# Geared side milling head for gantry mills

**Who needs it**
- Owners of gantry (planer) mills who want to face-mill the sides and tops of large castings and weldments. The gantry moves the work or the saddle; the head brings its own motor and speeds.

**Cutting**
- Face mills to 200 mm, tools to 35 kg, both directions of rotation.
- 700 N m at the lowest speed; 7 kN sideways and 4 kN along the spindle.
- At least five speeds, from 100 rpm or less to 450 rpm or more, no step above 1.65. Changed at standstill, without tools or open covers.
- Cutting depth set by hand over at least 130 mm, to 0.1 mm, then held.
- No more than 80 N at any hand control.
- 10,000 hours at full power between bearing changes.

**Must fit**
- Tools: BT50 holders in an ISO 297 no. 50 nose (gauge 69.85 mm, outside 128.57 mm).
- Motor: the owners' standard IEC 132 B5, 7.5 kW, 1,450 rpm (recess 230, bolts on 265, shaft 38 x 80 mm).
- Saddle: flat, with a 100 mm pilot 7 mm high, drilled to suit for M20 bolts.
- Supply: 400 V, 50 Hz through reversing contactors. No variable frequency, air or hydraulics.

**Size and place**
- At most 600 wide, 550 deep and 1,450 mm high at zero depth setting, without tool.
- At most 500 kg.
- Works upright on the cross rail, and lying on one side on a column.
- Dry workshop with iron and steel chips; no coolant.

**Making it**
- 60 heads a year, by a machine-tool builder.
- Patterns and simple jigs are the only special tooling. One fitter with a hoist builds each head.

The designer's answer:

## What the cutter asks of the gearbox

The motor gives 7,500 W / 151.8 rad/s = 49.4 N m. For 700 N m at the spindle, with about 92% efficiency, the lowest speed needs a reduction of at least 15.4. The highest, 450 rpm, allows 3.2 at most. I take 17.6 and 2.9. Full power at the lowest speed is then 49.4 x 17.64 x 0.92 = 800 N m, or 8 kN at the rim of a 200 mm cutter. The parts are sized for that, not for 700 N m, and the spindle and its bearings for 5 kN along the axis.

## Six speeds from a fixed-speed motor

| Question | Options | Outcome |
|---|---|---|
| Changing speed | Three-step and two-step sliding clusters in series | Chosen: six speeds from ten change gears |
| | Two three-gear clusters between the same two shafts | Twelve gears, and two ratios can be engaged at once |
| Place of motor | Upright beside the spindle | Chosen: 1,283 mm high |
| | Above the spindle, with 250 mm left for a hand and spanner at the drawbar | About 1,500 mm high |
| | Horizontal, out of the front | 260 + 418 = 678 mm deep |
| Depth setting | Spindle in a sliding quill, moved by a screw | Chosen: 4 mm a turn, holds itself |
| | Rack and 50 mm pinion | 1.13 kN x 25 mm = 28 N m, or 340 N at the handle |

A helical pair 26/36 leads to the first shaft. The triple cluster offers 20/42, 25/37 and 31/31, the double cluster 36/26 and 20/42, and the final pair is 18/52. The spindle turns at 82, 117, 173, 239, 339 and 502 rpm.

In a straight row, these shafts and the motor would make the head 711 mm wide. Folded into a triangle, they put the motor only 182 mm from the spindle, in a housing 510 mm wide.

The triple cluster moves 46 mm between steps and the double 55 mm. Each leaves one mate 5 mm or more before it meets the next. Tooth ends that slide into mesh are pointed to a 120° roof.

The low pinion is cut on the second shaft: its 52.5 mm root circle would leave a 45 mm bore only 3.75 mm of wall, less than the keyway's depth.

## Torque to a spindle that moves

If the bull gear travelled with the spindle, its pinion would have to be 40 + 150 = 190 mm long. Instead the gear sits on a sleeve with its own bearings, and the spindle's splined tail slides inside. Tooth forces stay off the spindle. At least 115 mm of spline is engaged at every depth.

At full power the final mesh alone loads the third shaft's lower bearing with about 7 kN at 237 rpm. A 30 x 62 ball bearing, rated near 20 kN, would last (20/7)³ million turns, about 1,600 hours. A cylindrical roller bearing with the same bore and outside goes there.

## Setting and holding the depth

The quill is 190 mm across, with 0.03 mm of play in a honed bore. At full stroke about 185 mm of its length is still guided. A key in a closed slot stops it at both ends.

The Tr20x4 screw has a lead angle of 4°, so it doesn't run back. Mitre gears turn it from a front handwheel, and a dial shows 0.05 mm a tick. With an estimated 80 kg of quill and spindle plus a 35 kg tool, and 31% screw efficiency, the handle needs about 28 N before seal drag. A 40:1 worm would tame a rack, but its wheel, 80 mm across in module 2, doesn't fit the 49 mm between feed box and pocket floor.

Two scalloped collars, drawn together by an M20 screw, clamp the quill. They bear at about 22°, steep enough to release. At 35 N m they press it with an estimated 25 kN; friction of 0.12 on both sides then holds 2 x 0.12 x 25 = 6 kN.

## Oil in two positions

A reversible pump on the first shaft turns at 1,047 rpm whatever the spindle does. It feeds jets over the gears. Spindle bearings have grease, so the moving quill needs no oil line. For work on a column the head lies on its left side; breather and drain plug change places, and the high window then shows the level.

## Pieces and how they are made

At 60 a year, patterns pay for the shapes with rooms and bosses; the rest comes from bar, tube, plate, sheet and wire on standard tools.

| Pieces | Material | Process and its demands |
|---|---|---|
| Housing | Grey iron GJL-300 | Sand-cast with cores, stress-relieved, bored and honed; 16 mm walls, 20 mm back, feet milled to one height |
| Top and shifter covers, feed box, forks, handwheel | Cast iron | Cast with draft, then machined |
| Sleeve cap, screw block | Cast iron | Turned or milled from bar |
| Spur and helical gears, input and second shafts | 20MnCr5 | Turned, hobbed, case-hardened, ground; room for hob and wheel |
| First and third shafts, drive sleeve, spindle | 42CrMo4 | Turned, splined, nitrided, ground; undercuts at ground shoulders |
| Quill | C45 | Turned from tube, induction-hardened, ground |
| Feed screw and nut | C45; CuAl10 | Turned and threaded; nut milled first |
| Mitre gears | C45 | Turned, teeth milled |
| Clamp collars and screw | C45; 42CrMo4 | Turned, then milled |
| Lever hubs, arms; rollers | C45; CuSn12 | Turned or milled |
| Flat covers, retainer, pipe stays | S235 | Laser-cut, stays bent once |
| Gaskets; speed plate and labels | NBR; aluminium 5052 | Laser-cut |
| Oil pipes | Copper | Sawn; bent and drilled for jets where needed |

Motor, pump, strainer, bearings, seals, windows, fittings, circlips, parallel keys and fasteners are bought.

## Building it through its own openings

1. The warmed bull gear enters from the back; the drive sleeve comes down through it.
2. Each gear shaft passes through gears already placed inside. Forks, retainer and helical gear follow.
3. Pump, pipes and top cover go in.
4. Clamp parts enter their bore. The spindle, preloaded in its quill on the bench, enters from below and takes its guide key.
5. Drawbar, feed box, handwheel, shifter cover, levers and flat covers follow.
6. The motor, with the helical pinion screwed to its shaft, is lowered into mesh.

## Check against the brief

- **Speeds:** met; 82 to 502 rpm where 100 to 450 is asked, largest step 1.48 where 1.65 is allowed, changed by two levers. Whether the teeth always slide in from standstill is to be tested.
- **Torque:** to be tested; 800 N m calculated.
- **Cutting forces, 200 mm and 35 kg tools:** to be tested. The clamp's 6 kN exceeds 4 kN of thrust plus 1.13 kN of weight.
- **Both directions:** met; motor, gears and pump all reverse.
- **Depth:** 150 mm for the 130 asked, met. Setting to 0.1 mm is to be tested; the thread has 0.2 mm of play, so lying down it must be approached from one side.
- **Hand force:** about 28 N at the wheel; shifting is estimated at up to 60 N. The clamp's 35 N m needs a spanner of 450 mm or more to stay under 80 N. To be tested.
- **Bearing life:** to be tested; the gear shafts' bearings are estimated at 14,000 hours against 10,000. Those of the spindle and drive sleeve still have to be worked out.
- **Holder and supply:** met; the nose has the 69.85 mm gauge and 128.57 mm outside, and the motor is a reversible 400 V, 50 Hz one. Holders must lose their pull studs, because the drawbar uses that thread.
- **Saddle:** met; a 100 mm recess, 8 mm deep, takes the 7 mm pilot. The motor's flange stands 20 mm behind the housing's back and would strike a saddle that reaches higher, so cast feet put the mounting face 25 mm behind the back, which leaves 5 mm free. They add about 5.3 kg and 25 mm of overhang; the M20 bolts pass through them into the housing.
- **Motor:** the seat and shaft fit; missed for standard motors without a located 6308 at the drive end, because the helical pinion runs in the motor's own bearings. Before release it must get bearings of its own in the head and take only torque from the motor. The model doesn't have this change yet: it still shows the pinion on the motor's shaft.
- **Size:** met as drawn, 527 x 496 x 1,283 mm within 600 x 550 x 1,450; the pinion's bearings and a coupling will lift the motor, and whether 1,450 - 1,283 = 167 mm is enough for them has to be checked.
- **Mass:** about 450 kg as drawn, to be weighed. The pinion's bearings and the coupling may add 50 kg at most, which has to be worked out.
- **Upright or lying:** upright follows the oil layout; lying is to be tested. The final pair's jet then falls short, so these gears rely on splash, with the pinion's tips 43 mm above the oil level. Before release the branch pipe must get a jet that reaches them in this position.
- **Chips, no coolant:** wiper and labyrinth are fitted; to be tested.
- **60 a year, tooling:** met with patterns and jigs. Building by one fitter is to be tried.

Two limits stay open. The head can't run with its right side down, where the strainer leaves the oil; the owners have to be asked whether their columns allow the left. Tightening the clamp beyond 35 N m would strain the quill's bore; a torque spanner set to that must come with the head, and isn't in the model yet.

design.py (build123d, millimetres) builds the pieces and their assembly, and ends with product, the parts list, where each made piece names the folder of its shop programs. Its other words: bodies: what moves as one, the first standing still; joins: how the copies of a body hold; joints: a tree, each at 0 in the pose drawn; after: joints that move first; stops: copies that meet at the end of a range; loops: pins that close a linkage; couples: gears, screws, belts and cables; followers: pushed along until they touch; springs: their two ends; cables: drawn only; order: each copy with the way it comes from, and how far; show: about six seconds of the product at work; stands: false if it is held, hung or bolted down; mounted: what a wall, door or bench holds; along: threaded on before the wire is fixed; part_of: the larger machine; yearly: how many are made in a year; spec: the ratings, loads, sizes and flows of such a product; drives: what moves each axis; tools: tool points with their payload; harnesses: wires and cables with their ends, holds and runs, cut to length; fills: oil, gas, sand, potting or vacuum in a vessel, not drawn. Part 1 of 6:

FILE: design.py
"""Six-speed geared side milling head for a gantry mill: 7.5 kW, no. 50 taper, 150 quill stroke."""

from collections import namedtuple
from math import acos, atan2, cos, degrees, dist, hypot, pi, radians, sin, sqrt, tan

from build123d import *


def polar(radius, angle, centre=(0, 0)):
    return centre[0] + radius * cos(radians(angle)), centre[1] + radius * sin(radians(angle))


def heading(start, end):
    return degrees(atan2(end[1] - start[1], end[0] - start[0]))


def bolt_circle(diameter, count, start=0, centre=(0, 0)):
    return [polar(diameter / 2, start + 360 * k / count, centre) for k in range(count)]


def bolt_frame(width, height, across, down, centre=(0, 0)):
    """Places evenly spaced round a rectangle."""
    return [(centre[0] + width * (i / (across - 1) - 0.5), centre[1] + height * (k / (down - 1) - 0.5))
            for i in range(across) for k in range(down) if i in (0, across - 1) or k in (0, down - 1)]


def meshed(centre, teeth, mate_centre, mate_teeth, mate_turn):
    """The turn at which a gear's teeth lie in the gaps of its mate."""
    toward = heading(mate_centre, centre)
    return (toward + 180 + 180 / teeth + (toward - mate_turn) * mate_teeth / teeth) % (360 / teeth)


# Places are measured from the spindle axis and the housing's underside, which lies this far above the drive keys.
HEAD_HEIGHT = 114.5

# Standard parts
PITCH = {3: 0.5, 4: 0.7, 5: 0.8, 6: 1, 8: 1.25, 10: 1.5, 12: 1.75, 16: 2, 20: 2.5, 24: 3}
RELIEF = {1: (1.6, 2), 1.5: (2.3, 3), 1.75: (2.6, 3), 2: (3, 4), 2.5: (3.6, 6), 3: (4.4, 6)}  # at a thread's end, by pitch: off the diameter, width
CLEARANCE = {3: 3.4, 5: 5.5, 6: 6.6, 8: 9, 12: 13.5, 20: 22}
COUNTERBORE = {5: (10, 5.5), 6: (11, 6.5), 8: (15, 9), 12: (20, 13)}
COUNTERSINK = 13.44  # ISO 10642 M6
CAP_HEAD = {3: (5.5, 2.5), 5: (8.5, 4), 6: (10, 5), 8: (13, 6), 12: (18, 10)}  # across, key
G1_8, G1_4, G1_2 = (9.73, 0.907), (13.16, 1.337), (20.96, 1.814)  # ISO 228: diameter, pitch
# DIN 6885: width, height, depth in shaft, in hub
KEY_5, KEY_6, KEY_8, KEY_10 = (5, 5, 3, 2.3), (6, 6, 3.5, 2.8), (8, 7, 4, 3.3), (10, 8, 5, 3.3)
KEY_14, KEY_20 = (14, 9, 5.5, 3.8), (20, 12, 7.5, 4.9)
CIRCLIP = {20: (19, 1.2, 2.6), 25: (23.9, 1.2, 3), 30: (28.6, 1.5, 3.5), 48: (45.5, 1.75, 5), 65: (62, 2.5, 6.3)}  # DIN 471: groove, thickness, width
PINION_CLIP = (30, 2.5, 52, 25.8)  # DIN 6799 30: groove, thickness, outside, mouth
CIRCLIP_TAPER = 0.3  # the share of its width by which a circlip's free rim lies off centre
SHAFT_BEARING, HELICAL_BEARING, SLEEVE_BEARING = (25, 62, 17), (30, 62, 16), (65, 100, 18)  # 6305, 6206, 6013
UPPER_BEARING, PINION_BEARING = (30, 72, 19), (30, 62, 20, 37.5)  # 6306; NU 2206, with its inner race
NOSE_BEARING, TAIL_BEARING = (100, 150, 32, 24), (80, 125, 29, 22)  # 32020 X, 32016 X, with the cup's width
THRUST_BEARING = (17, 30, 9)  # 51103
INPUT_SEAL, SLEEVE_SEAL, CAP_SEAL, WIPER, SEALING_CAP = (75, 95, 10), (60, 110, 8), (60, 85, 10), (190, 200, 7), (47, 7)
SPINDLE_NUT, FEED_LOCK_NUT = (80, 110, 32), (17, 28, 5, 4)  # precision lock nut, KM3: thread, outside, width, slot
NIPPLE_THREAD = (6, 5.5)  # DIN 71412 A: size, length
DOWEL_D, DOWEL_SEAT = 8, 10  # how far a dowel stands in the housing
DOWEL_SLOT = 9, DOWEL_D + 0.02  # a cover takes its second dowel in a slot that points at the first: length, width
EDGE_BREAK, PLATE_BEVEL = 0.5, 0.2  # on cut edges that a hand meets; round the speed plate and the labels
GASKET = 1  # the gaskets are drawn before their screws squeeze them
PLAIN_WASHER = 13, 24, 2.5  # ISO 7089 M12: bore, outside, thickness
SEALING_WASHER, END_WASHER = (6.2, 9.9, 1), (13, 35, 5)  # DIN 7603 A, DIN 6340
RUNNING = 0.05  # off a shaft that turns or slides in its bore
REAMING = 0.2  # left in a hole for the reamer
TIGHT = 0.015  # on a journal that takes a bearing's inner ring
END_PLAY = 0.2  # over the outer ring of a bearing that locates its shaft
SPLINE_FIT = 0, 0.03, 0.5, 0.07  # off a gear shaft's splines: H7/f7 on the minor diameter, which centres its hubs, H10/a11 on the major one, H11/d10 on the width
SPINDLE_TIGHT, CUP_SEATED = 0.025, 0.03  # m5 under the spindle's cones, N6 round their cups and round the pinion's roller bearing; the other outer rings slide in H7
SHRUNK = 0.02  # on a hub's seat for a ring gear
UNDERCUT = 1.2, 2  # at a ground shoulder: off the diameter, width
GROOVE_ROOT, KEYWAY_ROOT, SHOULDER_ROOT = 0.5, 0.6, 1  # radii in the inside corners of hardened pieces
LAND_EDGE = 0.8  # the radius on the edges of a splined bore's lands
MOULD_DRAFT, WALL_DRAFT = 2, 1.1

# Housing
LEFT, STEP, RIGHT = -355, -62, 155
FRONT, BACK = -130, 130
SHOULDER, TOP = 670, 750
BEVEL_LENGTH, BEVEL_ANGLE = 250, 38
BEVEL_RUN, BEVEL_RISE = polar(BEVEL_LENGTH, BEVEL_ANGLE)
PROFILE = [(RIGHT, 0), (RIGHT, SHOULDER), (STEP, SHOULDER), (STEP, TOP), (LEFT, TOP), (LEFT, BEVEL_RISE), (LEFT + BEVEL_RUN, 0)]
CORNER, FRONT_EDGE = 4, 2
WALL, THICK_WALL = 16, 20
PAD_FACE = FRONT - 17
LOWER_DECK, UPPER_DECK, ROOF = (272, 297), (619, 645), 718
BARREL_D, BARREL_TOP, BORE_TOP, BOSS_TOP, SLEEVE_BOSS = 224, 366, 348, 386, 132
HONED_LENGTH, HONE_RELIEF_D = 322, 198  # the quill's bore, and the cored room above it into which the hone runs out
OIL_PAN = 44, 40, 4  # on the bearing web, under the final mesh: width, reach, depth
INNER_LEFT, INNER_RIGHT, INNER_FRONT, INNER_BACK = LEFT + WALL, RIGHT - WALL, FRONT + WALL, BACK - THICK_WALL
SUMP_RIGHT, REAR_FRAME, CORE_CORNER, CORE_EDGE, BLEND = -78, BACK - 28, 5, 4, 3
THIRD_BOSS, LIFTING_BOSS, MOUNT_BOSS, MOUNT_RAIL = (80, 40), 44, (50, 52), 36  # across, high
DRY_POCKETS, DRY_POCKET_X, DRY_WINDOW = ((WALL, 86), (176, 350)), 60, 47  # cored beside the barrel
TOP_OPENING, TOP_COVER_SEAT, BEARING_TOP = 186, 734, 643
TRAY = BEARING_TOP + END_PLAY
RIB, RIBS = (20, 12), [(x, y) for x in (INNER_LEFT, INNER_RIGHT) for y in (-40, 40)]  # depth, thickness; on the end walls
MOUNT_X, MOUNT_Z = (-320, 125), (60, 285, 645)
MOUNT_HOLES = [(-130, MOUNT_Z[0])] + [(x, z) for z in MOUNT_Z for x in MOUNT_X][1:]  # M20 in the back; the first is set in from the bevel
MOUNT_PILOT, PILOT_RECESS, MOUNT_DOWEL = (-100, MOUNT_Z[1]), (100, 8), (0, MOUNT_Z[0])
MOUNT_FACE = BACK + 25  # on feet, 5 behind the motor's flange
MOUNT_FEET = [((-130, 60), 60), ((131, 60), 46), ((-322, 285), 60), ((131, 285), 46), ((-322, 654), 60), ((131, 646), 46),
              (MOUNT_DOWEL, 44), (MOUNT_PILOT, 130)]  # centre, width; they keep clear of the rear cover and the dry windows
LIFTING_HOLES = [(-328, 100, TOP), (127, -100, SHOULDER)]  # M12 for eye bolts, either side of the centre of mass
# The head works upright or lying on its left side; lying, its breather and drain plug change places and the high window shows the level.
FILLER_AT, DRAIN_AT = (40, 685), (-132, 70)  # left wall (y, z) and underside (x, y)
HIGH_WINDOW, LOW_WINDOW = (-221, 709), (-285, 238)
HIGH_GLASS, LOW_GLASS = (27, 36, 8, 32), (42, 55, 12, 50)  # thread x 1.5, bezel, height, across its flats
QUILL_OILER, FEED_OILER = (-72, 302), (0, 213)
OILER_D, OILER_LENGTH, OILER_HEAD = 8, 9, 10

# Covers and plates: centre (x, z), size, screws
SHIFTER_AT, SHIFTER_SIZE, SHIFTER_THICK = (-171, 480), (196, 332), 17
SHIFTER_FACE = PAD_FACE - GASKET - SHIFTER_THICK
SHIFTER_OPENING, SHIFTER_SCREWS = (158, 276), bolt_frame(178, 282, 2, 4) + bolt_circle(308, 2, 90)
SHIFTER_RECESS = (156, 274), 6, 3  # size, corner, depth
SHIFTER_DOWELS = [(-89, 94), (89, -94)]  # under the speed plate
SPEED_PLATE, PLATE_THICK, PLATE_TICK, PLATE_SCREWS = (192, 328), 1, (20, 0.6), bolt_frame(182, 318, 2, 3)
PLATE_TAP = 3, 7
INSPECTION_AT, INSPECTION_SIZE, INSPECTION_SCREWS = (20, 576), (134, 118), bolt_frame(104, 89, 2, 2)
INSPECTION_OPENING, OPENING_CORNER = (84, 70), 14
SUMP_SIZE, COVER_THICK, COVER_CORNER = (244, 250), 8, 4
SUMP_OPENING, SUMP_SCREWS = (180, 196), bolt_frame(212, 222, 3, 3)
REAR_AT, REAR_SIZE, REAR_OPENING, REAR_SCREWS = (-82, 491), (438, 260), (396, 218), bolt_frame(416, 238, 5, 3)
REAR_THICK, REAR_CORNER, REAR_SEAT = 6, 12, BACK - 8
NAME_LABEL, ORIGIN_LABEL = ((-138, 712), (100, 58)), ((22, 490), (104, 32))
GLOVE_LABEL, CAUTION_LABEL = ((22, 383), (98, 126)), ((-202, 167), (86, 72))
LABEL_THICK = 0.5

# Motor, IEC 132 B5
MOTOR_AT = (-182, 0)
MOTOR_FLANGE, MOTOR_FLANGE_THICK, MOTOR_SPIGOT, MOTOR_BOLTS = 300, 12, 230, bolt_circle(265, 4, 45)
MOTOR_SHAFT_D, MOTOR_SHAFT_LENGTH = 38, 80
MOTOR_CORE, MOTOR_FINS, FIN_PITCH, FIN_FOOT = 206, 254, 14, 34
COWL_FOOT, COWL_STEP, COWL_SHOULDER, MOTOR_HEIGHT = 298, 341, 383, 418
BOX_Z, BOX_FACE, BOX_SIZE, BOX_SCREWS = 178, -172, (120, 114), bolt_frame(104, 98, 2, 2)
GLAND_Y, GLAND_PITCH, GLAND_THREAD = -148, 40, 25
BOARD_X, STUD_PITCH, STUD_LENGTH, TERMINAL_FACE, EARTH_STUD = -28, 22, 12, -134, (6, -40)
TERMINALS, LINK_THICK, LUG_THICK, CABLE_D = bolt_frame(STUD_PITCH, 2 * STUD_PITCH, 2, 3, (BOARD_X, 0)), 1, 1, 11.4
SENSOR_BLOCK, SENSOR_SIZE, SENSOR_PITCH, SENSOR_CABLE_D = (4, 38), (14, 22, 14), 12, 5.6  # the thermistors' terminals
SENSOR_TERMINAL, SENSOR_HEIGHT = (5, 12), 8  # diameter, length; over the block's foot
EYE_Z, EYE_SEAT, EARTH_Z, EARTH_FACE = 178, 132, 98, -MOTOR_FINS / 2 - 3
SHIELD_LUGS, SHIELD_LUG_D, LOWER_LUG, UPPER_LUG = bolt_frame(122, 186, 2, 2), 24, (FIN_FOOT - 6, FIN_FOOT + 36), (COWL_FOOT - 18, COWL_FOOT + 16)
COWL_SCREW_Z, COWL_SCREW_HEAD = COWL_FOOT + 30, (11, 4)
GRILLE_PITCH, GRILLE_HOLE, GRILLE_RING = 14, 10, (20, 76)

# Gear train, teeth as (driver, driven)
MOTOR_RPM, MOTOR_WATTS, MOTOR_AMPS, EFFICIENCY = 1450, 7500, 15, 0.92
PRESSURE_ANGLE, FLANK_PLAY = 20, 0.06
INPUT_MODULE, HELIX, INPUT_PAIR = 2.5, 15, (26, 36)
CHANGE_MODULE = 3
SLOW_PAIR, FAST_PAIR, MIDDLE_PAIR = (20, 42), (31, 31), (25, 37)
HIGH_PAIR, LOW_PAIR = (36, 26), (20, 42)
FINAL_MODULE, FINAL_PAIR, FINAL_SHIFT = 4, (18, 52), 0.5  # the pinion's profile is shifted out, the bull gear's in
TOOTH_ROOF, ROOF_START = 120, 0.1  # the pointed ends of teeth that slide into mesh: included angle; where they run out, over the root
ROOF_SLOPE = 1 / tan(radians(TOOTH_ROOF / 2))
VALLEY_SLOPE = sqrt(1 - ROOF_SLOPE ** 2)  # outward, between two roofs, which thus lean 45 degrees to the gear's face
INPUT_FACE, STEP_FACE, RANGE_FACE, FINAL_FACE = 24, 20, 24, 40
INPUT_CENTRES = INPUT_MODULE * sum(INPUT_PAIR) / 2 / cos(radians(HELIX))
CHANGE_CENTRES = CHANGE_MODULE * sum(FAST_PAIR) / 2
FIRST_AT = polar(INPUT_CENTRES, 203, MOTOR_AT)
THIRD_AT = polar(FINAL_MODULE * sum(FINAL_PAIR) / 2, 193)
SECOND_AT = polar(CHANGE_CENTRES, heading(FIRST_AT, THIRD_AT) + degrees(acos(dist(FIRST_AT, THIRD_AT) / 2 / CHANGE_CENTRES)), FIRST_AT)
FIRST_SPLINE, THIRD_SPLINE, PINION_SPLINE, SPINDLE_SPLINE = (8, 36, 40, 7), (8, 42, 48, 8), (8, 42, 46, 8), (8, 42, 48, 8)  # ISO 14: splines, minor, major, width
TRIPLE_TURN, THIRD_TURN = heading(FIRST_AT, SECOND_AT), heading(THIRD_AT, SECOND_AT)
TRIPLE_STAGGER = 180 / FIRST_SPLINE[0]  # its key seats lie between the grooves of its bore
FIRST_TURN = TRIPLE_TURN + TRIPLE_STAGGER
SPLINE_PLAY = 0, 0.8, 0.8, 2 * RUNNING  # off the spindle's tail, which bears on its flanks only
SPINDLE_TAIL = tuple(size - play for size, play in zip(SPINDLE_SPLINE, SPLINE_PLAY))
# At full power the first shaft bows 0.08 at most, the second and third 0.06, and their bearings last 14,000 hours and more.
SECOND_D, SECOND_BODY, SECOND_PLAY, FIXED_HUB, HUB_ROOT, FIXED_KEY = 45, 50, 0.02, 66, 2, 90
SPACER_D, SPACER_FLANGE, UPPER_SHOULDER, FOOT_SHOULDER, PINION_NECK = 36, (56, 5), (40, 4), (35, 4), 36  # the flange and the shoulders: diameter, length
CLIP_END, DRAW_GAP, END_TAP = 4, 1, (12, 28)  # a shaft past its circlip's bearing; what a clamped seat is short; the threads in the shafts' ends
RETAINER_THICK, RETAINER_LAP, OIL_SLOT, RETAINER_SCREWS = 4, 5, 8, [polar(72, 30), polar(78, 143), polar(72, 265)]
TOP_COVER_THICK, TOP_COVER_SCREWS = 11, bolt_circle(207, 6, 53)
COVER_SEAL, COVER_SEAL_GROOVE = (225, 3), (225, 3.6)  # O-ring: bore, cord; its groove: floor, width
HELICAL_Z, HELICAL_HUB, HELICAL_KEY = 650, (46, 38), 36  # the hub: diameter, length
INPUT_HUB_D, INPUT_NECK, INPUT_LENGTH = 60, (57, INPUT_FACE, 56), TOP_COVER_SEAT + TOP_COVER_THICK - HELICAL_Z  # the hob runs out in the neck: diameter, from, to
INPUT_FLOOR, INPUT_WEB, INPUT_RELIEF = TOP - MOTOR_SHAFT_LENGTH - HELICAL_Z, (26, 5), (39, 3)  # the socket's floor: its web and its undercut: bore, length
TOP_COVER_HUB, TOP_COVER_HUB_LENGTH, TOP_COVER_BORE = 108, 30, 86

# Shifters
LEVER_X, RANGE_Z, SPEED_Z = -213, 572, 430
RANGE_LEVER, RANGE_SWING = 125, 45
SPEED_LEVER, SPEED_SWING = 177, 52.5
HUB_BACK, HUB_D, HUB_SKIRT, SKIRT_HEIGHT, HUB_HEIGHT = SHIFTER_FACE - PLATE_THICK - 0.2, 58, 68, 7, 40
ROD_Z, ROD_TILT, ROD_SEAT, ROD_LENGTH, GRIP_LENGTH = 26, 10, 27, 64, 52
ROD_D, GRIP_THREAD, ROD_TAP, ROD_ENDS = 12, 10, 15, (12, 16)  # the threads
LEVER_SHAFT_D, HUB_BORE_DEPTH, HUB_PIN_Z, CROSS_PIN_D, SEAL_GROOVE = 18, 20, 12.5, 6, (14, 3.2)
# A detent's ball sits on the rim of a dimple with 134 N and holds 2.5 N m without friction; the triple cluster hangs on its lever with 1.6 N m.
# The double cluster rests on its stop, or hangs with 3.0 N m in a wide dimple that holds 4.3. A shift takes 60 N at the grip at most.
DETENT_R, BALL_D, DIMPLE_D, WIDE_DIMPLE_D, DIMPLE_ANGLE, DIMPLE_PILOT = 26, 12, 7, 9.8, 60, (5, 4.5)
DETENT_BORE, DETENT_DEPTH, DETENT_LIFT = BALL_D + 0.2, 30, 1.5
STOP_R, STOP_PIN_D, STOP_PIN_LENGTH, STOP_SEAT, STOP_SLOT = 23, 6, 18, 13, (6.4, 6)
POINTER = (14, 1, 0.3)  # length, width, depth
BALL_Y = HUB_BACK + sqrt(BALL_D ** 2 - DIMPLE_D ** 2) / 2
DETENT_COIL, DETENT_FLOOR, DETENT_SEAT = (11.7, 1.7), SHIFTER_FACE + DETENT_DEPTH, BALL_Y + 4.35  # outside and wire; the spring's ends
RANGE_ARM, SPEED_ARM, ARM_Y, ARM_HUB, ARM_THICK, LEVER_SEAL_Z = 72, 58, -110, 20, 12, 45
ARM_HUB_D, ARM_EYE_D = 34, 22
RANGE_ARM_TURN, SPEED_ARM_TURN = -RANGE_SWING / 2, 0
RANGE_ROLLER, SPEED_ROLLER = polar(RANGE_ARM, RANGE_ARM_TURN, (LEVER_X, RANGE_Z)), polar(SPEED_ARM, SPEED_ARM_TURN, (LEVER_X, SPEED_Z))
RANGE_SHIFT, SPEED_SHIFT = round(2 * (RANGE_Z - RANGE_ROLLER[1])), round(SPEED_ARM * sin(radians(SPEED_SWING)))
ROLLER_D, ROLLER_PIN_D, ROLLER_Y, SHIFT_PLAY = 16, 10, -96, 0.2
FORK_AT, FORK_ROD_D, FORK_ROD_Z, FORK_HUB_D, FORK_HUB_LENGTH = (-203, -80), 14, LOWER_DECK[0] + 2, 26, 64
FORK_ROD_HEAD, FORK_ROD_SPOTS = (17, 4), (18, 24)  # diameter, length; the spot faces on which its upper and its lower seat are started
FORK_WEB, FORK_CHEEK, PRONG_ROOM, THROAT_ROOM = 19, ROLLER_D / 2 + 6, 4, 2  # the room on a collar's diameters
FORK_ROOM, PRONG_SETBACK = 4, 12  # a fork's cast faces keep this far from running teeth, so its prongs end short of the shaft's axis

# Clusters and the heights of the gears' lower faces
SPEED_COLLAR, RANGE_COLLAR = (48, 54, 66), (65, 82, 98)  # bore, groove, outside; the range collar is the low gear's hub
COLLAR_LENGTH, GROOVE_WIDTH = 28, 16
TRIPLE_SEAT, DOUBLE_SEAT, TRIPLE_KEY, DOUBLE_KEY, TRIPLE_BOSS = 50, RANGE_COLLAR[0], 36, 50, 64
TRIPLE_END, DOUBLE_END = 6, 7.5  # how far a hub stands out past the piece that its circlip holds
STEP_PITCH, RANGE_PITCH = STEP_FACE + 2, RANGE_FACE + 2
TRIPLE_COLLAR_Z, DOUBLE_COLLAR_Z = SPEED_Z - COLLAR_LENGTH / 2, RANGE_Z - RANGE_SHIFT / 2 - COLLAR_LENGTH / 2
LOW_HUB = RANGE_FACE + 1 + FORK_ROOM + COLLAR_LENGTH
LOW_HUB_Z = DOUBLE_COLLAR_Z + COLLAR_LENGTH - LOW_HUB
RANGE_GROOVE = RANGE_COLLAR[1], *(LOW_HUB - (COLLAR_LENGTH + side * GROOVE_WIDTH) / 2 for side in (1, -1))  # diameter, from, to
TRIPLE_Z, DOUBLE_Z = TRIPLE_COLLAR_Z + 1 - 3 * STEP_PITCH, LOW_HUB_Z + 1 - RANGE_PITCH
SLOW_Z, FAST_Z, MIDDLE_Z = TRIPLE_Z - SPEED_SHIFT, TRIPLE_Z + STEP_PITCH, TRIPLE_Z + 2 * STEP_PITCH + SPEED_SHIFT
HIGH_Z, LOW_Z = DOUBLE_Z, DOUBLE_Z + RANGE_PITCH + RANGE_SHIFT
STACK = (SLOW_Z, 353, 413, 465, HIGH_Z + RANGE_FACE)  # where the hubs on the second shaft meet
PINION_Z, OVERHANG = 392, 2  # the final and the low pinion are wider than their mates by this at each end
PINION_FACE, THIRD_Z = FINAL_FACE + 2 * OVERHANG, BOSS_TOP - OIL_PAN[2]
BULL_Z, BULL_HUB, BULL_HUB_D, BULL_FOOT_D, BULL_BORE, BULL_KEY = 390, 96, 110, 94, 75, 90

# Drive sleeve and its caps
SLEEVE_Z, SLEEVE_TOP, SLEEVE_SPLINE, SLEEVE_BEARING_Z, SLEEVE_SEAL_Z = 348, 679, 130, 640, (349, 668)
SLEEVE_D, SLEEVE_BORE, SLEEVE_COLLAR, SLEEVE_CLIP_END = 72, 52, (84, 6), 7
SPLINE_NIPPLE_TILT, SPLINE_WAY = 40, 20  # the spline's grease nipple looks up at the inspection opening; the length of its way
SLEEVE_SHOULDER, SLEEVE_PASSAGE = 94, 70  # the holes that it passes under and over its upper bearing
SPIGOT_SEAL, SPIGOT_GROOVE, SPIGOT_SEAL_Z = (96, 2.5), 3.15, -6  # O-ring on the cap: bore, cord; its groove's width and middle
SLEEVE_CAP_D, SLEEVE_CAP_THICK, SLEEVE_CAP_SCREWS = 126, 16, bolt_circle(112, 4, 45)
DRAWBAR_CAP_D, DRAWBAR_CAP_HEIGHT = 60, 38
DRAWBAR_CAP_THREAD, DRAWBAR_CAP_PITCH, DRAWBAR_CAP_NECK, SLEEVE_CAP_FLAT = 56, 1, 6, STEP + 5
DRAWBAR_CAP_ROOM = 48, DRAWBAR_CAP_HEIGHT - 4

# Quill and spindle
QUILL_D, QUILL_Z = 190, -50
QUILL_TOP, QUILL_PLAY, STROKE = 340, 0.03, 150
NOSE_Z, NOSE_D, NOSE_LENGTH = -102, 128.57, 46
TAPER, TAPER_D, TAPER_LENGTH, NOSE_BOLTS = 7 / 24, 69.85, 101.8, bolt_circle(101.6, 4, 45)  # ISO 297 no. 50
DRIVE_KEY, DRIVE_KEY_R, DRIVE_KEY_EDGE = (26, 25.4, 25), 49.5, 0.8  # ISO 297 no. 50
NOSE_CAP_D, NOSE_CAP_THICK = 196, 24
NOSE_CAP_SCREWS = bolt_circle(170, 6)
LABYRINTH_D, GREASE_GROOVE = 129.5, (134, -18, -14)  # diameter, from, to
NOSE_BEARING_Z, TAIL_BEARING_TOP = -42, 300
QUILL_BORE, QUILL_LEDGE = 136, (96, 76)  # the ledge under the tail bearing keeps its seat round in the clamp: bore, height
BAFFLE_THICK, BAFFLE_RECESS, CAGE_ROOM, TAIL_COVER_HUB, TAIL_COVER_HEIGHT = 8, 112, 6, 95, 10  # under and over the tail bearing
LOCK_NUT_Z = TAIL_BEARING_TOP + TAIL_COVER_HEIGHT
# A grease way for each spindle bearing: angle round the quill, the bore and the height at which it opens, and its slope from there outward
GREASE_WAYS = [(210, QUILL_BORE, -4, 30), (330, TAIL_BEARING[1], 298, -30)]
NIPPLE_R, NIPPLE_TAP, NIPPLE_ACCESS, GREASE_WAY_D, GREASE_PORT = 85, 8, 16, 5, (4, 3)  # the port: diameter, lead before the bore's wall
OIL_GROOVE = QUILL_D - 3, 6  # round the quill, level with its oiler when it is drawn up: floor, width
TAIL_SPLINE, TAIL_TOP, TAIL_THREAD = (360, 640), 662, 42
SPINDLE_D, SPINDLE_NECK = 86, 41  # between its bearings; under its splines
SLINGER_D, SLINGER_THICK, SLINGER_HUB, SLINGER_GAP = 142, 5, 114, 1
SOCKET_DEPTH, SPINDLE_BORE, TAIL_PITCH, LOCK_NUT_PITCH = 150, 26, 1.5, 2
SPINDLE_THREADS = [(TAIL_THREAD, TAIL_TOP - NOSE_Z, TAIL_SPLINE[1] + 3 - NOSE_Z, TAIL_PITCH),  # size, from, to, pitch
                   (SPINDLE_NUT[0], LOCK_NUT_Z + SPINDLE_NUT[2] + 2 - NOSE_Z, LOCK_NUT_Z - 1 - NOSE_Z, LOCK_NUT_PITCH)]
DRAWBAR_D, DRAWBAR_Z, DRAWBAR_THREAD, DRAWBAR_NECK, DRAWBAR_HEAD = 24, NOSE_Z + 60, 65, 27, (24, 18, 44)  # the head: across flats, from, to
DRAWBAR_COLLAR, DRAWBAR_NUT_D = (38, 10), 50
NUT_RECESS = 43, 24, 32.3  # for the drawbar's collar: diameter, from, to
WIPER_RING_D, WIPER_RING_THICK, WIPER_SCREWS = 230, 12, bolt_circle(214, 4, 45)

# Quill feed
FEED_BOX, FEED_BOX_DEPTH, FEED_BOX_SCREWS = (160, 310), 40, bolt_frame(136, 278, 2, 3, (0, 155))
FEED_FACE = FRONT - FEED_BOX_DEPTH
FEED_BOX_WALL, FEED_BOX_PARTING, FEED_BOX_BOSS, FEED_BOX_DOWELS = 9, FEED_BOX_DEPTH - 4, 26, [(-68, 85), (68, 225)]
WHEEL_Z, WHEEL_D, RIM_D, WHEEL_Y, WHEEL_HUB, WHEEL_DISH = 104, 210, 20, -208, 26, 34
FLANGE_D, FLANGE_THICK, INDEX_LINE = 104, 10, (1, 0.4)
DIAL_D, DIAL_RIM, DIAL_HUB, DIAL_TICKS, DIAL_TICK = 98, 16, 56, 80, (1.5, 0.2)  # a tick is a round flute: cutter, depth
TICK_LENGTHS = [5.5 if k % 5 else 9 for k in range(DIAL_TICKS)]
WHEEL_HUB_D, HANDLE_R, HANDLE_BOSS, HANDLE_LENGTH, HANDLE_D = 48, 83, (22, 23), 88, 26
HANDLE_COLLAR, HANDLE_FLATS, HANDLE_BELLY = (18, 6), 14, (10.5, 50)  # the belly: radius and height where the grip turns into its waist
HANDLE_JOURNAL, HANDLE_FLOAT = (10, 62), 0.2  # diameter, where it ends; end play
SNAP_RING, SNAP_RING_Z, SNAP_GROOVE = (10.8, 0.8), 14, (8.2, 1.1)  # DIN 7993 B10: outside, wire; the pin's groove
SPOKE = (14, 14, 28, 15), ((WHEEL_D - RIM_D) / 2, WHEEL_DISH - 1, 18, 11)  # at hub and rim: radius, height, width, thickness
SPOKE_ANGLES = range(90, 450, 120)
WHEEL_THREAD, HANDLE_THREAD = (12, 21), (10, 16)  # size, length
FLANGE_SPIGOT, FLANGE_NECK, FLANGE_SCREWS = 56, 26, bolt_circle(80, 3, 90)
FLANGE_NECK_D, FLANGE_RECESS_D, WHEEL_SHAFT_HEAD = 34, 44, (22, 3)
BUSH_D, BUSH_PRESS, BUSH_SEAT, BUSH_FLANGE = 22, 0.06, 5, (30, 2)
SCREW_Y, SCREW_D, SCREW_LEAD, SCREW_Z = -133, 20, 4, (12, 290)  # Tr20x4 left-hand
SCREW_CORE, NUT_ROOT, SCREW_FLANKS, SCREW_PLAY = 15.5, 20.5, 30, 0.2
SCREW_COLLAR, SCREW_NECK, SCREW_TAIL = (22, 4), (15, 8), 14
SCREW_CHAMFER = 2.4  # at both ends of the thread, in screw and nut, to just past its root
FEED_NUT, TRUNNION_LENGTH = (40, 15, 1), 22  # width, wall in front of the axis, chamfer
FEED_SHAFT_D, WHEEL_BORE, FEED_KEY = 17, 14, 16
MITRE_MODULE, MITRE_TEETH, MITRE_FACE, MITRE_APEX, MITRE_LENGTH = 2.5, 20, 10, 40, 20
MITRE_HUB_R, MITRE_SEAT_R = 18, 15  # its hub, and the face that bears on a thrust washer
MITRE_CONE = MITRE_MODULE * MITRE_TEETH / sqrt(2)
MITRE_TOE = 1 - MITRE_FACE / MITRE_CONE
BLOCK_SIZE, BLOCK_Z, BLOCK_SCREWS = (84, 32, 22), 44, (-30, 30)
BLOCK_PAD, BLOCK_TAP = FRONT - SCREW_Y + BLOCK_SIZE[1] / 2, (8, 14)
# Both hands on the wheel push a clamped quill with 12 kN: the block lies in a slot across its pads, and the nut's trunnion is sized for it.
BLOCK_PAD_SIZE, BLOCK_SLOT, BLOCK_SLOT_DEPTH = (28, 40), (110, BLOCK_SIZE[2] + RUNNING), 4
GUIDE_SIZE, GUIDE_Z, GUIDE_SEAT, GUIDE_SCREWS, TRUNNION_D = (64, 40, 26), 270, -87, (-22, 22), 25
FEED_POCKET, FEED_POCKET_Z, FEED_POCKET_FLOOR = (BLOCK_SIZE[0] + 6, 288), 153, -112
MITRE_ROOM_FLOOR, MITRE_ROOM_SIZE = -104, (48, 34)
# The feed box's oiler sits in a socket, from which a pipe leads over the top of the screw; pumped in with a can, the oil runs down the thread into a well in the nut.
SOCKET_SPIGOT, SOCKET_BODY, SOCKET_SPOT_D, SOCKET_WAY = (12, 7.5), (14, 19), 16, (3, 16)  # diameter, depth from the box's face
FEED_PIPE_D, FEED_PIPE_BORE, FEED_PIPE_BEND, FEED_PIPE_Y, FEED_PIPE_Z = 4, 2.4, 8, FEED_FACE + 14, SCREW_Z[1] + 4.5
SOCKET_PRESS, FEED_PIPE_SEAT, NUT_WELL = 0.04, 5, (26, 2)  # the well: diameter, depth
FEED_PIPE_RISE, FEED_PIPE_REACH = FEED_PIPE_Z - FEED_OILER[1] - SOCKET_BODY[0] / 2 + FEED_PIPE_SEAT, SCREW_Y - SCREW_D / 4 - FEED_PIPE_Y

# Quill clamp
CLAMP_AT, CLAMP_D, CLAMP_BOSS, CLAMP_FACE, CLAMP_SEAT = (115, 131), 60, 15, -149, -137
CLAMP_PAD, CLAMP_PAD_CORNER, CLAMP_HEAD, CLAMP_STUB_D = (69, 90), 38, (44, 10), 25
# The collars stand so far apart that they bear at 22 degrees, where they don't lock themselves.
# 35 N m on the square presses the quill with 25 kN, which holds 6 kN along it.
CLAMP_GAP, CLAMP_END, CLAMP_SPRING, CLAMP_COIL, CLAMP_THREAD = 64, 70, 72, (36, 3), 20
CLAMP_CLIP_Z = CLAMP_SEAT + CLAMP_SPRING / 2 - 0.3  # on the screw, behind the front collar
CLAMP_SQUARE, CLAMP_TIP, CLAMP_THREAD_LENGTH = (14, 16, 30), CLAMP_SEAT - CLAMP_END + 5, 55  # the square: across, from, to

# Oil circuit
PUMP_Z, PUMP_LENGTH, PUMP_D, PUMP_FLANGE, PUMP_PILOT, PUMP_PAD, PUMP_BOLTS = 255, 58, 56, 8, SHAFT_BEARING[1], 100, (78, 3, 30)
PUMP_SCREWS = bolt_circle(*PUMP_BOLTS)
PUMP_PORT, PUMP_OUTLET = 35, 32
FIRST_SHAFT_Z, PUMP_STUB_D, PUMP_SLOT = 271, 20, (5, 4.5)  # the slot: width, depth of its flanks
PIPE_D, PIPE_BORE, PIPE_BEND, RISER_Y = 8, 6, 20, 85
SPRAY_Z, SPRAY_TURN, SPRAY_LENGTH, ELBOW_LEG, ELBOW_SEAT, BRACKET_THICK = 703, 9, 178, 20, 13, 2
TEE_Z, UNION_LENGTH, UNION_SEAT = 600, 20, 10
RISER_RUN, RISER_RISE = RISER_Y - FIRST_AT[1] - PUMP_OUTLET - UNION_SEAT, TEE_Z - ELBOW_SEAT - PUMP_Z + PUMP_PORT
UPPER_PIPE_LENGTH = SPRAY_Z - TEE_Z - 2 * ELBOW_SEAT
BRANCH_TURN, BRANCH_PASS, BRANCH_TAIL, BRANCH_JET = 20, 43, 16, 1.5  # its bend; how near it passes the spindle axis, and how far it goes on
BRANCH_REACH = (RISER_Y - BRANCH_PASS * cos(radians(BRANCH_TURN))) / sin(radians(BRANCH_TURN))
BRANCH_KNEE = polar(-BRANCH_REACH, -BRANCH_TURN, polar(BRANCH_PASS, 90 - BRANCH_TURN))
BRANCH_RUN, PLUG_LENGTH, PLUG_HEAD = BRANCH_KNEE[0] - FIRST_AT[0] - ELBOW_SEAT, 6, 3
JET_D, JET_Z, PIPE_EYE, BRACKET_FOOT, BRACKET_RIM = 2, 70, PIPE_D + 0.2, (-16, 9), 9
# The upper deck is cored only round the riser, so that much of its oil runs through the upper bearings and down the shafts.
RISER_AT, DECK_DRAIN_D, RISER_JET = (FIRST_AT[0], RISER_Y), 36, 1.2
DECK_DRAINS = [(RISER_AT, UPPER_DECK), (RISER_AT, LOWER_DECK), ((-310, -82), LOWER_DECK), ((-314, 14), LOWER_DECK)]
OIL_LITRES = 9


def upright(centre, z, turn=0):
    return Pos(*centre, z) * Rot(0, 0, turn)


def hanging(centre, z):
    return Pos(*centre, z) * Rot(180, 0, 0)


def forward(centre, y, turn=0):
    """At (x, z), with the piece's z toward the operator."""
    return Pos(centre[0], y, centre[1]) * Rot(90, 0, 0) * Rot(0, 0, turn)


def rearward(centre, y):
    return Pos(centre[0], y, centre[1]) * Rot(-90, 0, 0)


def sideways(centre, x, side):
    """At (y, z), with the piece's z to the right (1) or the left (-1)."""
    return Pos(x, *centre) * Rot(0, 90 * side, 0)


def spread(place, points, z=0):
    return [place * Pos(*point, z) for point in points]


def relative(point, origin):
    return point[0] - origin[0], point[1] - origin[1]


ORIGIN = (0, 0)
SUMP_FACE = Pos(LEFT + BEVEL_RUN / 2, 0, BEVEL_RISE / 2) * Rot(0, 180 + BEVEL_ANGLE, 0)
REAR_FACE = rearward(REAR_AT, REAR_SEAT)
SHIFTER_PAD, INSPECTION_PAD = forward(SHIFTER_AT, PAD_FACE), forward(INSPECTION_AT, PAD_FACE)
LEVERS = [((LEVER_X, RANGE_Z), RANGE_LEVER), ((LEVER_X, SPEED_Z), SPEED_LEVER)]
LEVER_AXES = [relative(centre, SHIFTER_AT) for centre, _ in LEVERS]
DETENT_HOLES, STOP_HOLES = [polar(DETENT_R, 90, axis) for axis in LEVER_AXES], [polar(STOP_R, 270, axis) for axis in LEVER_AXES]
SCREW_SHOULDER, SCREW_LENGTH = WHEEL_Z - MITRE_APEX + MITRE_LENGTH - SCREW_Z[0], SCREW_Z[1] - SCREW_Z[0]
SCREW_START, FEED_NUT_BACK = SCREW_SHOULDER + SCREW_COLLAR[1] + SCREW_NECK[1], GUIDE_SEAT - GUIDE_SIZE[2] - SCREW_Y - 1
NUT_START = (SCREW_Z[0] + SCREW_START - GUIDE_Z + SCREW_LEAD / 2 / MITRE_TEETH) % SCREW_LEAD - GUIDE_SIZE[1] / 2 - SCREW_LEAD
SOCKET_SPOT = [hanging(FEED_OILER, FEED_BOX_DEPTH - FEED_BOX_WALL)], SOCKET_SPOT_D, FEED_BOX_WALL - SOCKET_SPIGOT[1]  # place, diameter, depth
SOCKET_OUTLET = [rearward((0, FEED_FACE - FEED_PIPE_Y), SOCKET_BODY[0] / 2)], FEED_PIPE_D + 0.1, FEED_PIPE_SEAT
WHEEL_SEAT, HANDLE_SEAT = SCREW_Y - MITRE_APEX - WHEEL_Y, Pos(0, HANDLE_R, WHEEL_DISH + RIM_D / 2 + 1)
WHEEL_FACES = [(Pos(0, 0, WHEEL_HUB), WHEEL_HUB_D), (HANDLE_SEAT, HANDLE_BOSS[0])]
DIAL_LENGTH = FEED_FACE - FLANGE_THICK - WHEEL_Y
DIAL_SCREW, HUB_PIN = forward((0, DIAL_LENGTH - 6), -DIAL_HUB / 2), forward((0, HUB_PIN_Z), -HUB_D / 2)
# Key seats: shaft, key, length, height of the middle
SCREW_KEYS = [(FEED_SHAFT_D, KEY_5, FEED_KEY, SCREW_SHOULDER - MITRE_LENGTH / 2)]
WHEEL_KEYS = [(FEED_SHAFT_D, KEY_5, FEED_KEY, -MITRE_LENGTH / 2), (WHEEL_BORE, KEY_5, FEED_KEY, WHEEL_SEAT + WHEEL_HUB / 2)]
# Lever hubs: the dimple of each position, pointer; arms: length, turn of the cross pin
RANGE_HUB = {RANGE_LEVER: DIMPLE_D, RANGE_LEVER + RANGE_SWING: WIDE_DIMPLE_D}, -RANGE_SWING / 2 - RANGE_LEVER
SPEED_HUB = {SPEED_LEVER + SPEED_SWING * k: DIMPLE_D for k in (-1, 0, 1)}, -SPEED_LEVER
RANGE_CRANK, SPEED_CRANK = (RANGE_ARM, RANGE_LEVER - RANGE_ARM_TURN), (SPEED_ARM, SPEED_LEVER - SPEED_ARM_TURN)
# Gear shafts: the splines' ends, measured from the lower bearing; threads for the end screws and for a lifting eye; key seats
FIRST_SPAN, SECOND_SPAN, THIRD_SPAN = (BEARING_TOP - size[2] - z for size, z in ((HELICAL_BEARING, LOWER_DECK[1]), (UPPER_BEARING, LOWER_DECK[1]), (UPPER_BEARING, THIRD_Z)))
FIRST_SPLINED, THIRD_SPLINED = (FOOT_SHOULDER[1], FIRST_SPAN), (PINION_Z - THIRD_Z, THIRD_SPAN - UPPER_SHOULDER[1])
SECOND_ENDS, THIRD_ENDS = ([hanging(ORIGIN, foot), upright(ORIGIN, span + UPPER_BEARING[2] + CLIP_END)]
                           for foot, span in ((DRAW_GAP - SHAFT_BEARING[2], SECOND_SPAN), (DRAW_GAP - PINION_BEARING[2], THIRD_SPAN)))
FIRST_KEYS = [(HELICAL_BEARING[0], KEY_8, HELICAL_KEY, HELICAL_Z + HELICAL_HUB[1] / 2 - LOWER_DECK[1])]
SECOND_KEYS = [(SECOND_D, KEY_14, FIXED_KEY, end + way * (FIXED_KEY / 2 + 4) - LOWER_DECK[1]) for end, way in ((STACK[0], 1), (STACK[-1], -1))]
SLEEVE_KEYS = [(BULL_BORE, KEY_20, BULL_KEY, BULL_Z + BULL_HUB / 2 - SLEEVE_Z)]
TRIPLE_KEYS = [(TRIPLE_SEAT, KEY_6, TRIPLE_KEY, TRIPLE_COLLAR_Z - STEP_PITCH - TRIPLE_Z, turn) for turn in (0, 180)]
DOUBLE_KEYS = [(DOUBLE_SEAT, KEY_8, DOUBLE_KEY, LOW_HUB_Z + LOW_HUB / 2 - DOUBLE_Z, turn) for turn in (0, 180)]
# Toothed rims, from z upward in their pieces; turn is a tooth's place at mid-face, and pointed names the ends that slide into mesh.
Rim = namedtuple("Rim", "module teeth z face turn pointed helix shift", defaults=(0, (), 0, 0))
LOWER_END, UPPER_END, BOTH_ENDS = (-1,), (1,), (-1, 1)
INPUT_RIM = Rim(INPUT_MODULE, INPUT_PAIR[0], 0, INPUT_FACE, meshed(MOTOR_AT, INPUT_PAIR[0], FIRST_AT, INPUT_PAIR[1], FIRST_TURN), helix=HELIX)
HELICAL_RIM = Rim(INPUT_MODULE, INPUT_PAIR[1], 0, INPUT_FACE, helix=-HELIX)
TRIPLE_RIMS = [Rim(CHANGE_MODULE, pair[0], z, STEP_FACE, 0, ends) for pair, z, ends in ((SLOW_PAIR, 0, LOWER_END), (FAST_PAIR, 1, BOTH_ENDS), (MIDDLE_PAIR, 1, UPPER_END))]
DOUBLE_RIMS = [Rim(CHANGE_MODULE, pair[1], z, RANGE_FACE, 0, ends) for pair, z, ends in ((HIGH_PAIR, 0, LOWER_END), (LOW_PAIR, 1, UPPER_END))]
*FIXED_RIMS, LOW_RIM = [Rim(CHANGE_MODULE, teeth, z, face, heading(SECOND_AT, mate) + 180 / teeth, ends) for teeth, z, face, mate, ends in (
    (SLOW_PAIR[1], SLOW_Z - STACK[0], STEP_FACE, FIRST_AT, UPPER_END),
    (FAST_PAIR[1], FAST_Z - STACK[1], STEP_FACE, FIRST_AT, BOTH_ENDS),
    (MIDDLE_PAIR[1], MIDDLE_Z - STACK[2], STEP_FACE, FIRST_AT, LOWER_END),
    (HIGH_PAIR[0], HIGH_Z - STACK[3], RANGE_FACE, THIRD_AT, UPPER_END),
    (LOW_PAIR[0], LOW_Z - OVERHANG - LOWER_DECK[1], RANGE_FACE + 2 * OVERHANG, THIRD_AT, LOWER_END))]
PINION_RIM = Rim(FINAL_MODULE, FINAL_PAIR[0], 0, PINION_FACE, shift=FINAL_SHIFT)
BULL_RIM = Rim(FINAL_MODULE, FINAL_PAIR[1], PINION_Z + OVERHANG - BULL_Z, FINAL_FACE, meshed(ORIGIN, FINAL_PAIR[1], THIRD_AT, FINAL_PAIR[0], THIRD_TURN), shift=-FINAL_SHIFT)
QUILL_FLAT, NUT_HEIGHT = forward((0, GUIDE_Z - QUILL_Z), GUIDE_SEAT), TAIL_TOP - TAIL_SPLINE[1] + 16
# Holes in quill, drive sleeve, spindle and drawbar nut: places, size, depth
QUILL_END_TAPS, QUILL_FLAT_TAPS = (spread(hanging(ORIGIN, 0), NOSE_CAP_SCREWS), 8, 18), ([QUILL_FLAT * Pos(x, 0) for x in GUIDE_SCREWS], 8, 16)
NIPPLES = [polar(NIPPLE_R, angle) for angle, *_ in GREASE_WAYS]
NIPPLE_TAPS = [hanging(nipple, 0) for nipple in NIPPLES], NIPPLE_THREAD[0], NIPPLE_TAP
GREASE_HOLES = [([place], GREASE_WAY_D, round(z + (NIPPLE_R - wall / 2) * tan(radians(slope)) - QUILL_Z) + GREASE_WAY_D)
                for place, (_, wall, z, slope) in zip(NIPPLE_TAPS[0], GREASE_WAYS)]
GREASE_PORTS = [([upright(polar(wall / 2, angle), z - QUILL_Z, angle) * Rot(0, -90 - slope, 0) * Pos(0, 0, GREASE_PORT[1])], GREASE_PORT[0],
                 round((NIPPLE_R - wall / 2) / cos(radians(slope))) + GREASE_PORT[1]) for angle, wall, z, slope in GREASE_WAYS]
SLEEVE_CONE_Z, SLEEVE_CONE = BULL_Z + BULL_HUB + SLEEVE_COLLAR[1] - SLEEVE_Z, (SLEEVE_COLLAR[0] - SLEEVE_D) / 2 / tan(radians(SPLINE_NIPPLE_TILT))
SPLINE_NIPPLE = Pos(0, -(SLEEVE_COLLAR[0] + SLEEVE_D) / 4, SLEEVE_CONE_Z + SLEEVE_CONE / 2) * Rot(90 - SPLINE_NIPPLE_TILT, 0, 0)
NOSE_TAPS = [(spread(hanging(ORIGIN, 0), NOSE_BOLTS), 16, 30), (spread(hanging(ORIGIN, DRIVE_KEY[2] / 2), bolt_circle(2 * DRIVE_KEY_R, 2)), 12, 18)]
KEY_SLOT_MOUTH = [(side * (DRIVE_KEY[1] / 2 + EDGE_BREAK - z), z) for side, z in ((-1, EDGE_BREAK), (-1, -1), (1, -1), (1, EDGE_BREAK))]
SPANNER_HOLES = spread(Location(), bolt_circle(40, 2), NUT_HEIGHT), 4, 3
LEVER_BOSS_D, DETENT_BOSS_D, LEVER_BOSS = 60, 24, ARM_Y - ARM_HUB - PAD_FACE + GASKET - 0.2
LEVER_MOUTHS, LEVER_SINK = [hanging(axis, -LEVER_BOSS) for axis in LEVER_AXES], 60  # countersunk to lead the shafts' O-rings in: included angle
PLATE_TICKS = [upright(polar(48, k * swing, axis), PLATE_THICK, k * swing)
               for axis, swing, steps in zip(LEVER_AXES, (RANGE_SWING, SPEED_SWING), ((-0.5, 0.5), (-1, 0, 1))) for k in steps]
LEVER_SHAFT_LENGTH = round(ARM_Y - HUB_BACK + HUB_BORE_DEPTH - 1)
CROSS_HOLES = [forward((0, z), -LEVER_SHAFT_D / 2) for z in (ARM_HUB / 2, ARM_Y - HUB_BACK + HUB_PIN_Z)]

ROD_PLACE = Pos(0, 0, ROD_Z) * Rot(0, 90 - ROD_TILT, 0) * Pos(0, 0, ROD_SEAT)
# Each gear shaft hangs in its upper bearing, between a shoulder and the retainer: place, bearing, hole under it
UPPER_SEATS = [(FIRST_AT, HELICAL_BEARING, 55), (SECOND_AT, UPPER_BEARING, 67), (THIRD_AT, UPPER_BEARING, 67)]
RETAINER_TOP = upright(MOTOR_AT, TRAY + RETAINER_THICK)
ELBOW, BRACKET = upright(RISER_AT, SPRAY_Z, SPRAY_TURN), RETAINER_TOP * upright(RETAINER_SCREWS[1], 0, SPRAY_TURN)
TEE, BRANCH = upright(RISER_AT, TEE_Z, 90), upright(BRANCH_KNEE, TEE_Z)
HANGER = upright(MOTOR_AT, UPPER_DECK[0]) * hanging(RETAINER_SCREWS[0], 0) * Rot(0, 0, -90)
BRACKET_EYE, HANGER_EYE = (BRACKET.inverse() * ELBOW).position, (HANGER.inverse() * TEE).position
# The riser has a jet for each gear of the second shaft, which carries the oil into its mesh: 0.13 to 0.36 of the pump's 2.4 litres a minute.
RISER_JETS = [upright(ORIGIN, z + face / 2 - PUMP_Z + PUMP_PORT, heading(RISER_AT, SECOND_AT)) * sideways(ORIGIN, PIPE_D / 2, 1)
              for heights, face in (((SLOW_Z, FAST_Z, MIDDLE_Z), STEP_FACE), ((HIGH_Z, LOW_Z), RANGE_FACE)) for z in heights]
# The branch pipe's jets: down on to the bull gear's teeth, and up into the sleeve's upper bearing
BRANCH_JETS = [hanging(polar(BRANCH_REACH - sqrt((FINAL_MODULE * (FINAL_PAIR[1] / 2 - FINAL_SHIFT)) ** 2 - BRANCH_PASS ** 2), -BRANCH_TURN), -PIPE_D / 2),
               upright(polar(BRANCH_REACH, -BRANCH_TURN), PIPE_D / 2)]
BRANCH_END = Rot(0, 0, -BRANCH_TURN) * sideways(ORIGIN, BRANCH_REACH + BRANCH_TAIL, 1)
MOTOR, SLEEVE_SEAT, QUILL_MOUTH, TRAY_FLOOR = upright(MOTOR_AT, TOP), upright(ORIGIN, SHOULDER), hanging(ORIGIN, 0), upright(MOTOR_AT, TRAY)

# The housing's cored openings: face, size, depth
OPENINGS = [(SHIFTER_PAD, SHIFTER_OPENING, FRONT + WALL + CORE_EDGE - PAD_FACE), (INSPECTION_PAD, INSPECTION_OPENING, FRONT + WALL - PAD_FACE),
            (SUMP_FACE, SUMP_OPENING, THICK_WALL + 1), (REAR_FACE, REAR_OPENING, THICK_WALL + 1)]
DRY_WINDOWS = [(rearward((DRY_POCKET_X + DRY_WINDOW / 2, (low + high) / 2), BACK), (DRY_WINDOW, high - low), THICK_WALL + CORE_CORNER + 1)
               for low, high in DRY_POCKETS]
# Its milled pockets: floor, size, corner; the ends of the guide slot stop the quill
REAR_RECESS = REAR_FACE, (REAR_SIZE[0] + 2, REAR_SIZE[1] + 2), REAR_CORNER + 1
FEED_SEAT = forward((0, FEED_BOX[1] / 2), FRONT), (FEED_BOX[0] + 2, FEED_BOX[1] + 2), 5
GUIDE_SLOT = forward((0, GUIDE_Z - STROKE / 2), GUIDE_SEAT), (GUIDE_SIZE[0], GUIDE_SIZE[1] + STROKE), 8
MITRE_ROOM = forward((0, WHEEL_Z - MITRE_APEX + MITRE_LENGTH / 2), MITRE_ROOM_FLOOR), MITRE_ROOM_SIZE, 8
# Its bores: place, diameter, depth
SLEEVE_FOOT, SEAL_SHOULDER, PINION_SEAT = hanging(ORIGIN, BORE_TOP), SLEEVE_SEAL_Z[0] + SLEEVE_SEAL[2], upright(THIRD_AT, BOSS_TOP)
FORK_ROD_MOUTHS = upright(FORK_AT, BEARING_TOP - FORK_ROD_HEAD[1]), hanging(FORK_AT, FORK_ROD_Z)  # the lower one is reached through the sump opening
HOUSING_BORES = [
    (QUILL_MOUTH, QUILL_D, HONED_LENGTH + CORE_EDGE),
    (SLEEVE_SEAT, SLEEVE_BEARING[1], SHOULDER - SLEEVE_BEARING_Z),
    (SLEEVE_SEAT, SLEEVE_SHOULDER, SHOULDER - UPPER_DECK[0] + CORE_EDGE),
    (SLEEVE_FOOT, SLEEVE_BEARING[1], BOSS_TOP - BORE_TOP + CORE_EDGE),
    (SLEEVE_FOOT, SLEEVE_SEAL[1], SEAL_SHOULDER - BORE_TOP),
    (MOTOR, MOTOR_SPIGOT, TOP - TOP_COVER_SEAT),  # IEC 132 B5
    (MOTOR, TOP_OPENING, TOP - TRAY),
    (upright(FIRST_AT, TOP), HELICAL_BEARING[1] + 4, TOP - TRAY),
    *((mouth * Pos(0, 0, CORE_CORNER), spot, CORE_CORNER) for mouth, spot in zip(FORK_ROD_MOUTHS, FORK_ROD_SPOTS)),
    (forward(CLAMP_AT, FRONT - CLAMP_BOSS), CLAMP_D, CLAMP_END + 0.5 - FRONT + CLAMP_BOSS),
    (rearward(MOUNT_PILOT, MOUNT_FACE), *PILOT_RECESS)]
# The lower seats of the first two shafts and of the sleeve go right through, so that their bearings float.
SHAFT_SEATS = [*((upright(centre, TRAY), outside, width + END_PLAY) for centre, (_, outside, width), _ in UPPER_SEATS),
               (hanging(FIRST_AT, PUMP_Z), SHAFT_BEARING[1], LOWER_DECK[1] - PUMP_Z + CORE_EDGE),
               (upright(SECOND_AT, LOWER_DECK[1]), SHAFT_BEARING[1], LOWER_DECK[1] - LOWER_DECK[0] + CORE_EDGE),
               (PINION_SEAT, PINION_BEARING[1] - CUP_SEATED, BOSS_TOP - THIRD_Z + PINION_BEARING[2])]
SHAFT_PASSAGES = [*((upright(centre, TRAY), hole, TRAY - UPPER_DECK[0] + CORE_EDGE) for centre, _, hole in UPPER_SEATS),
                  (PINION_SEAT, PINION_BEARING[1] - 7, THIRD_BOSS[1] + CORE_EDGE)]
# Lead-ins for the quill, the seals, the bearings and the saddle's pilot: how far they open; place, diameter, depth
LEAD_IN = 0.7
HOUSING_LEADS = [(QUILL_MOUTH, QUILL_D, 4), (MOTOR, MOTOR_SPIGOT, 1.5), (SLEEVE_SEAT, SLEEVE_BEARING[1], 1.5), (SLEEVE_FOOT, SLEEVE_SEAL[1], 1.5),
                 (hanging(ORIGIN, SEAL_SHOULDER), SLEEVE_BEARING[1], 1.5), (rearward(MOUNT_PILOT, MOUNT_FACE), PILOT_RECESS[0], LEAD_IN)]
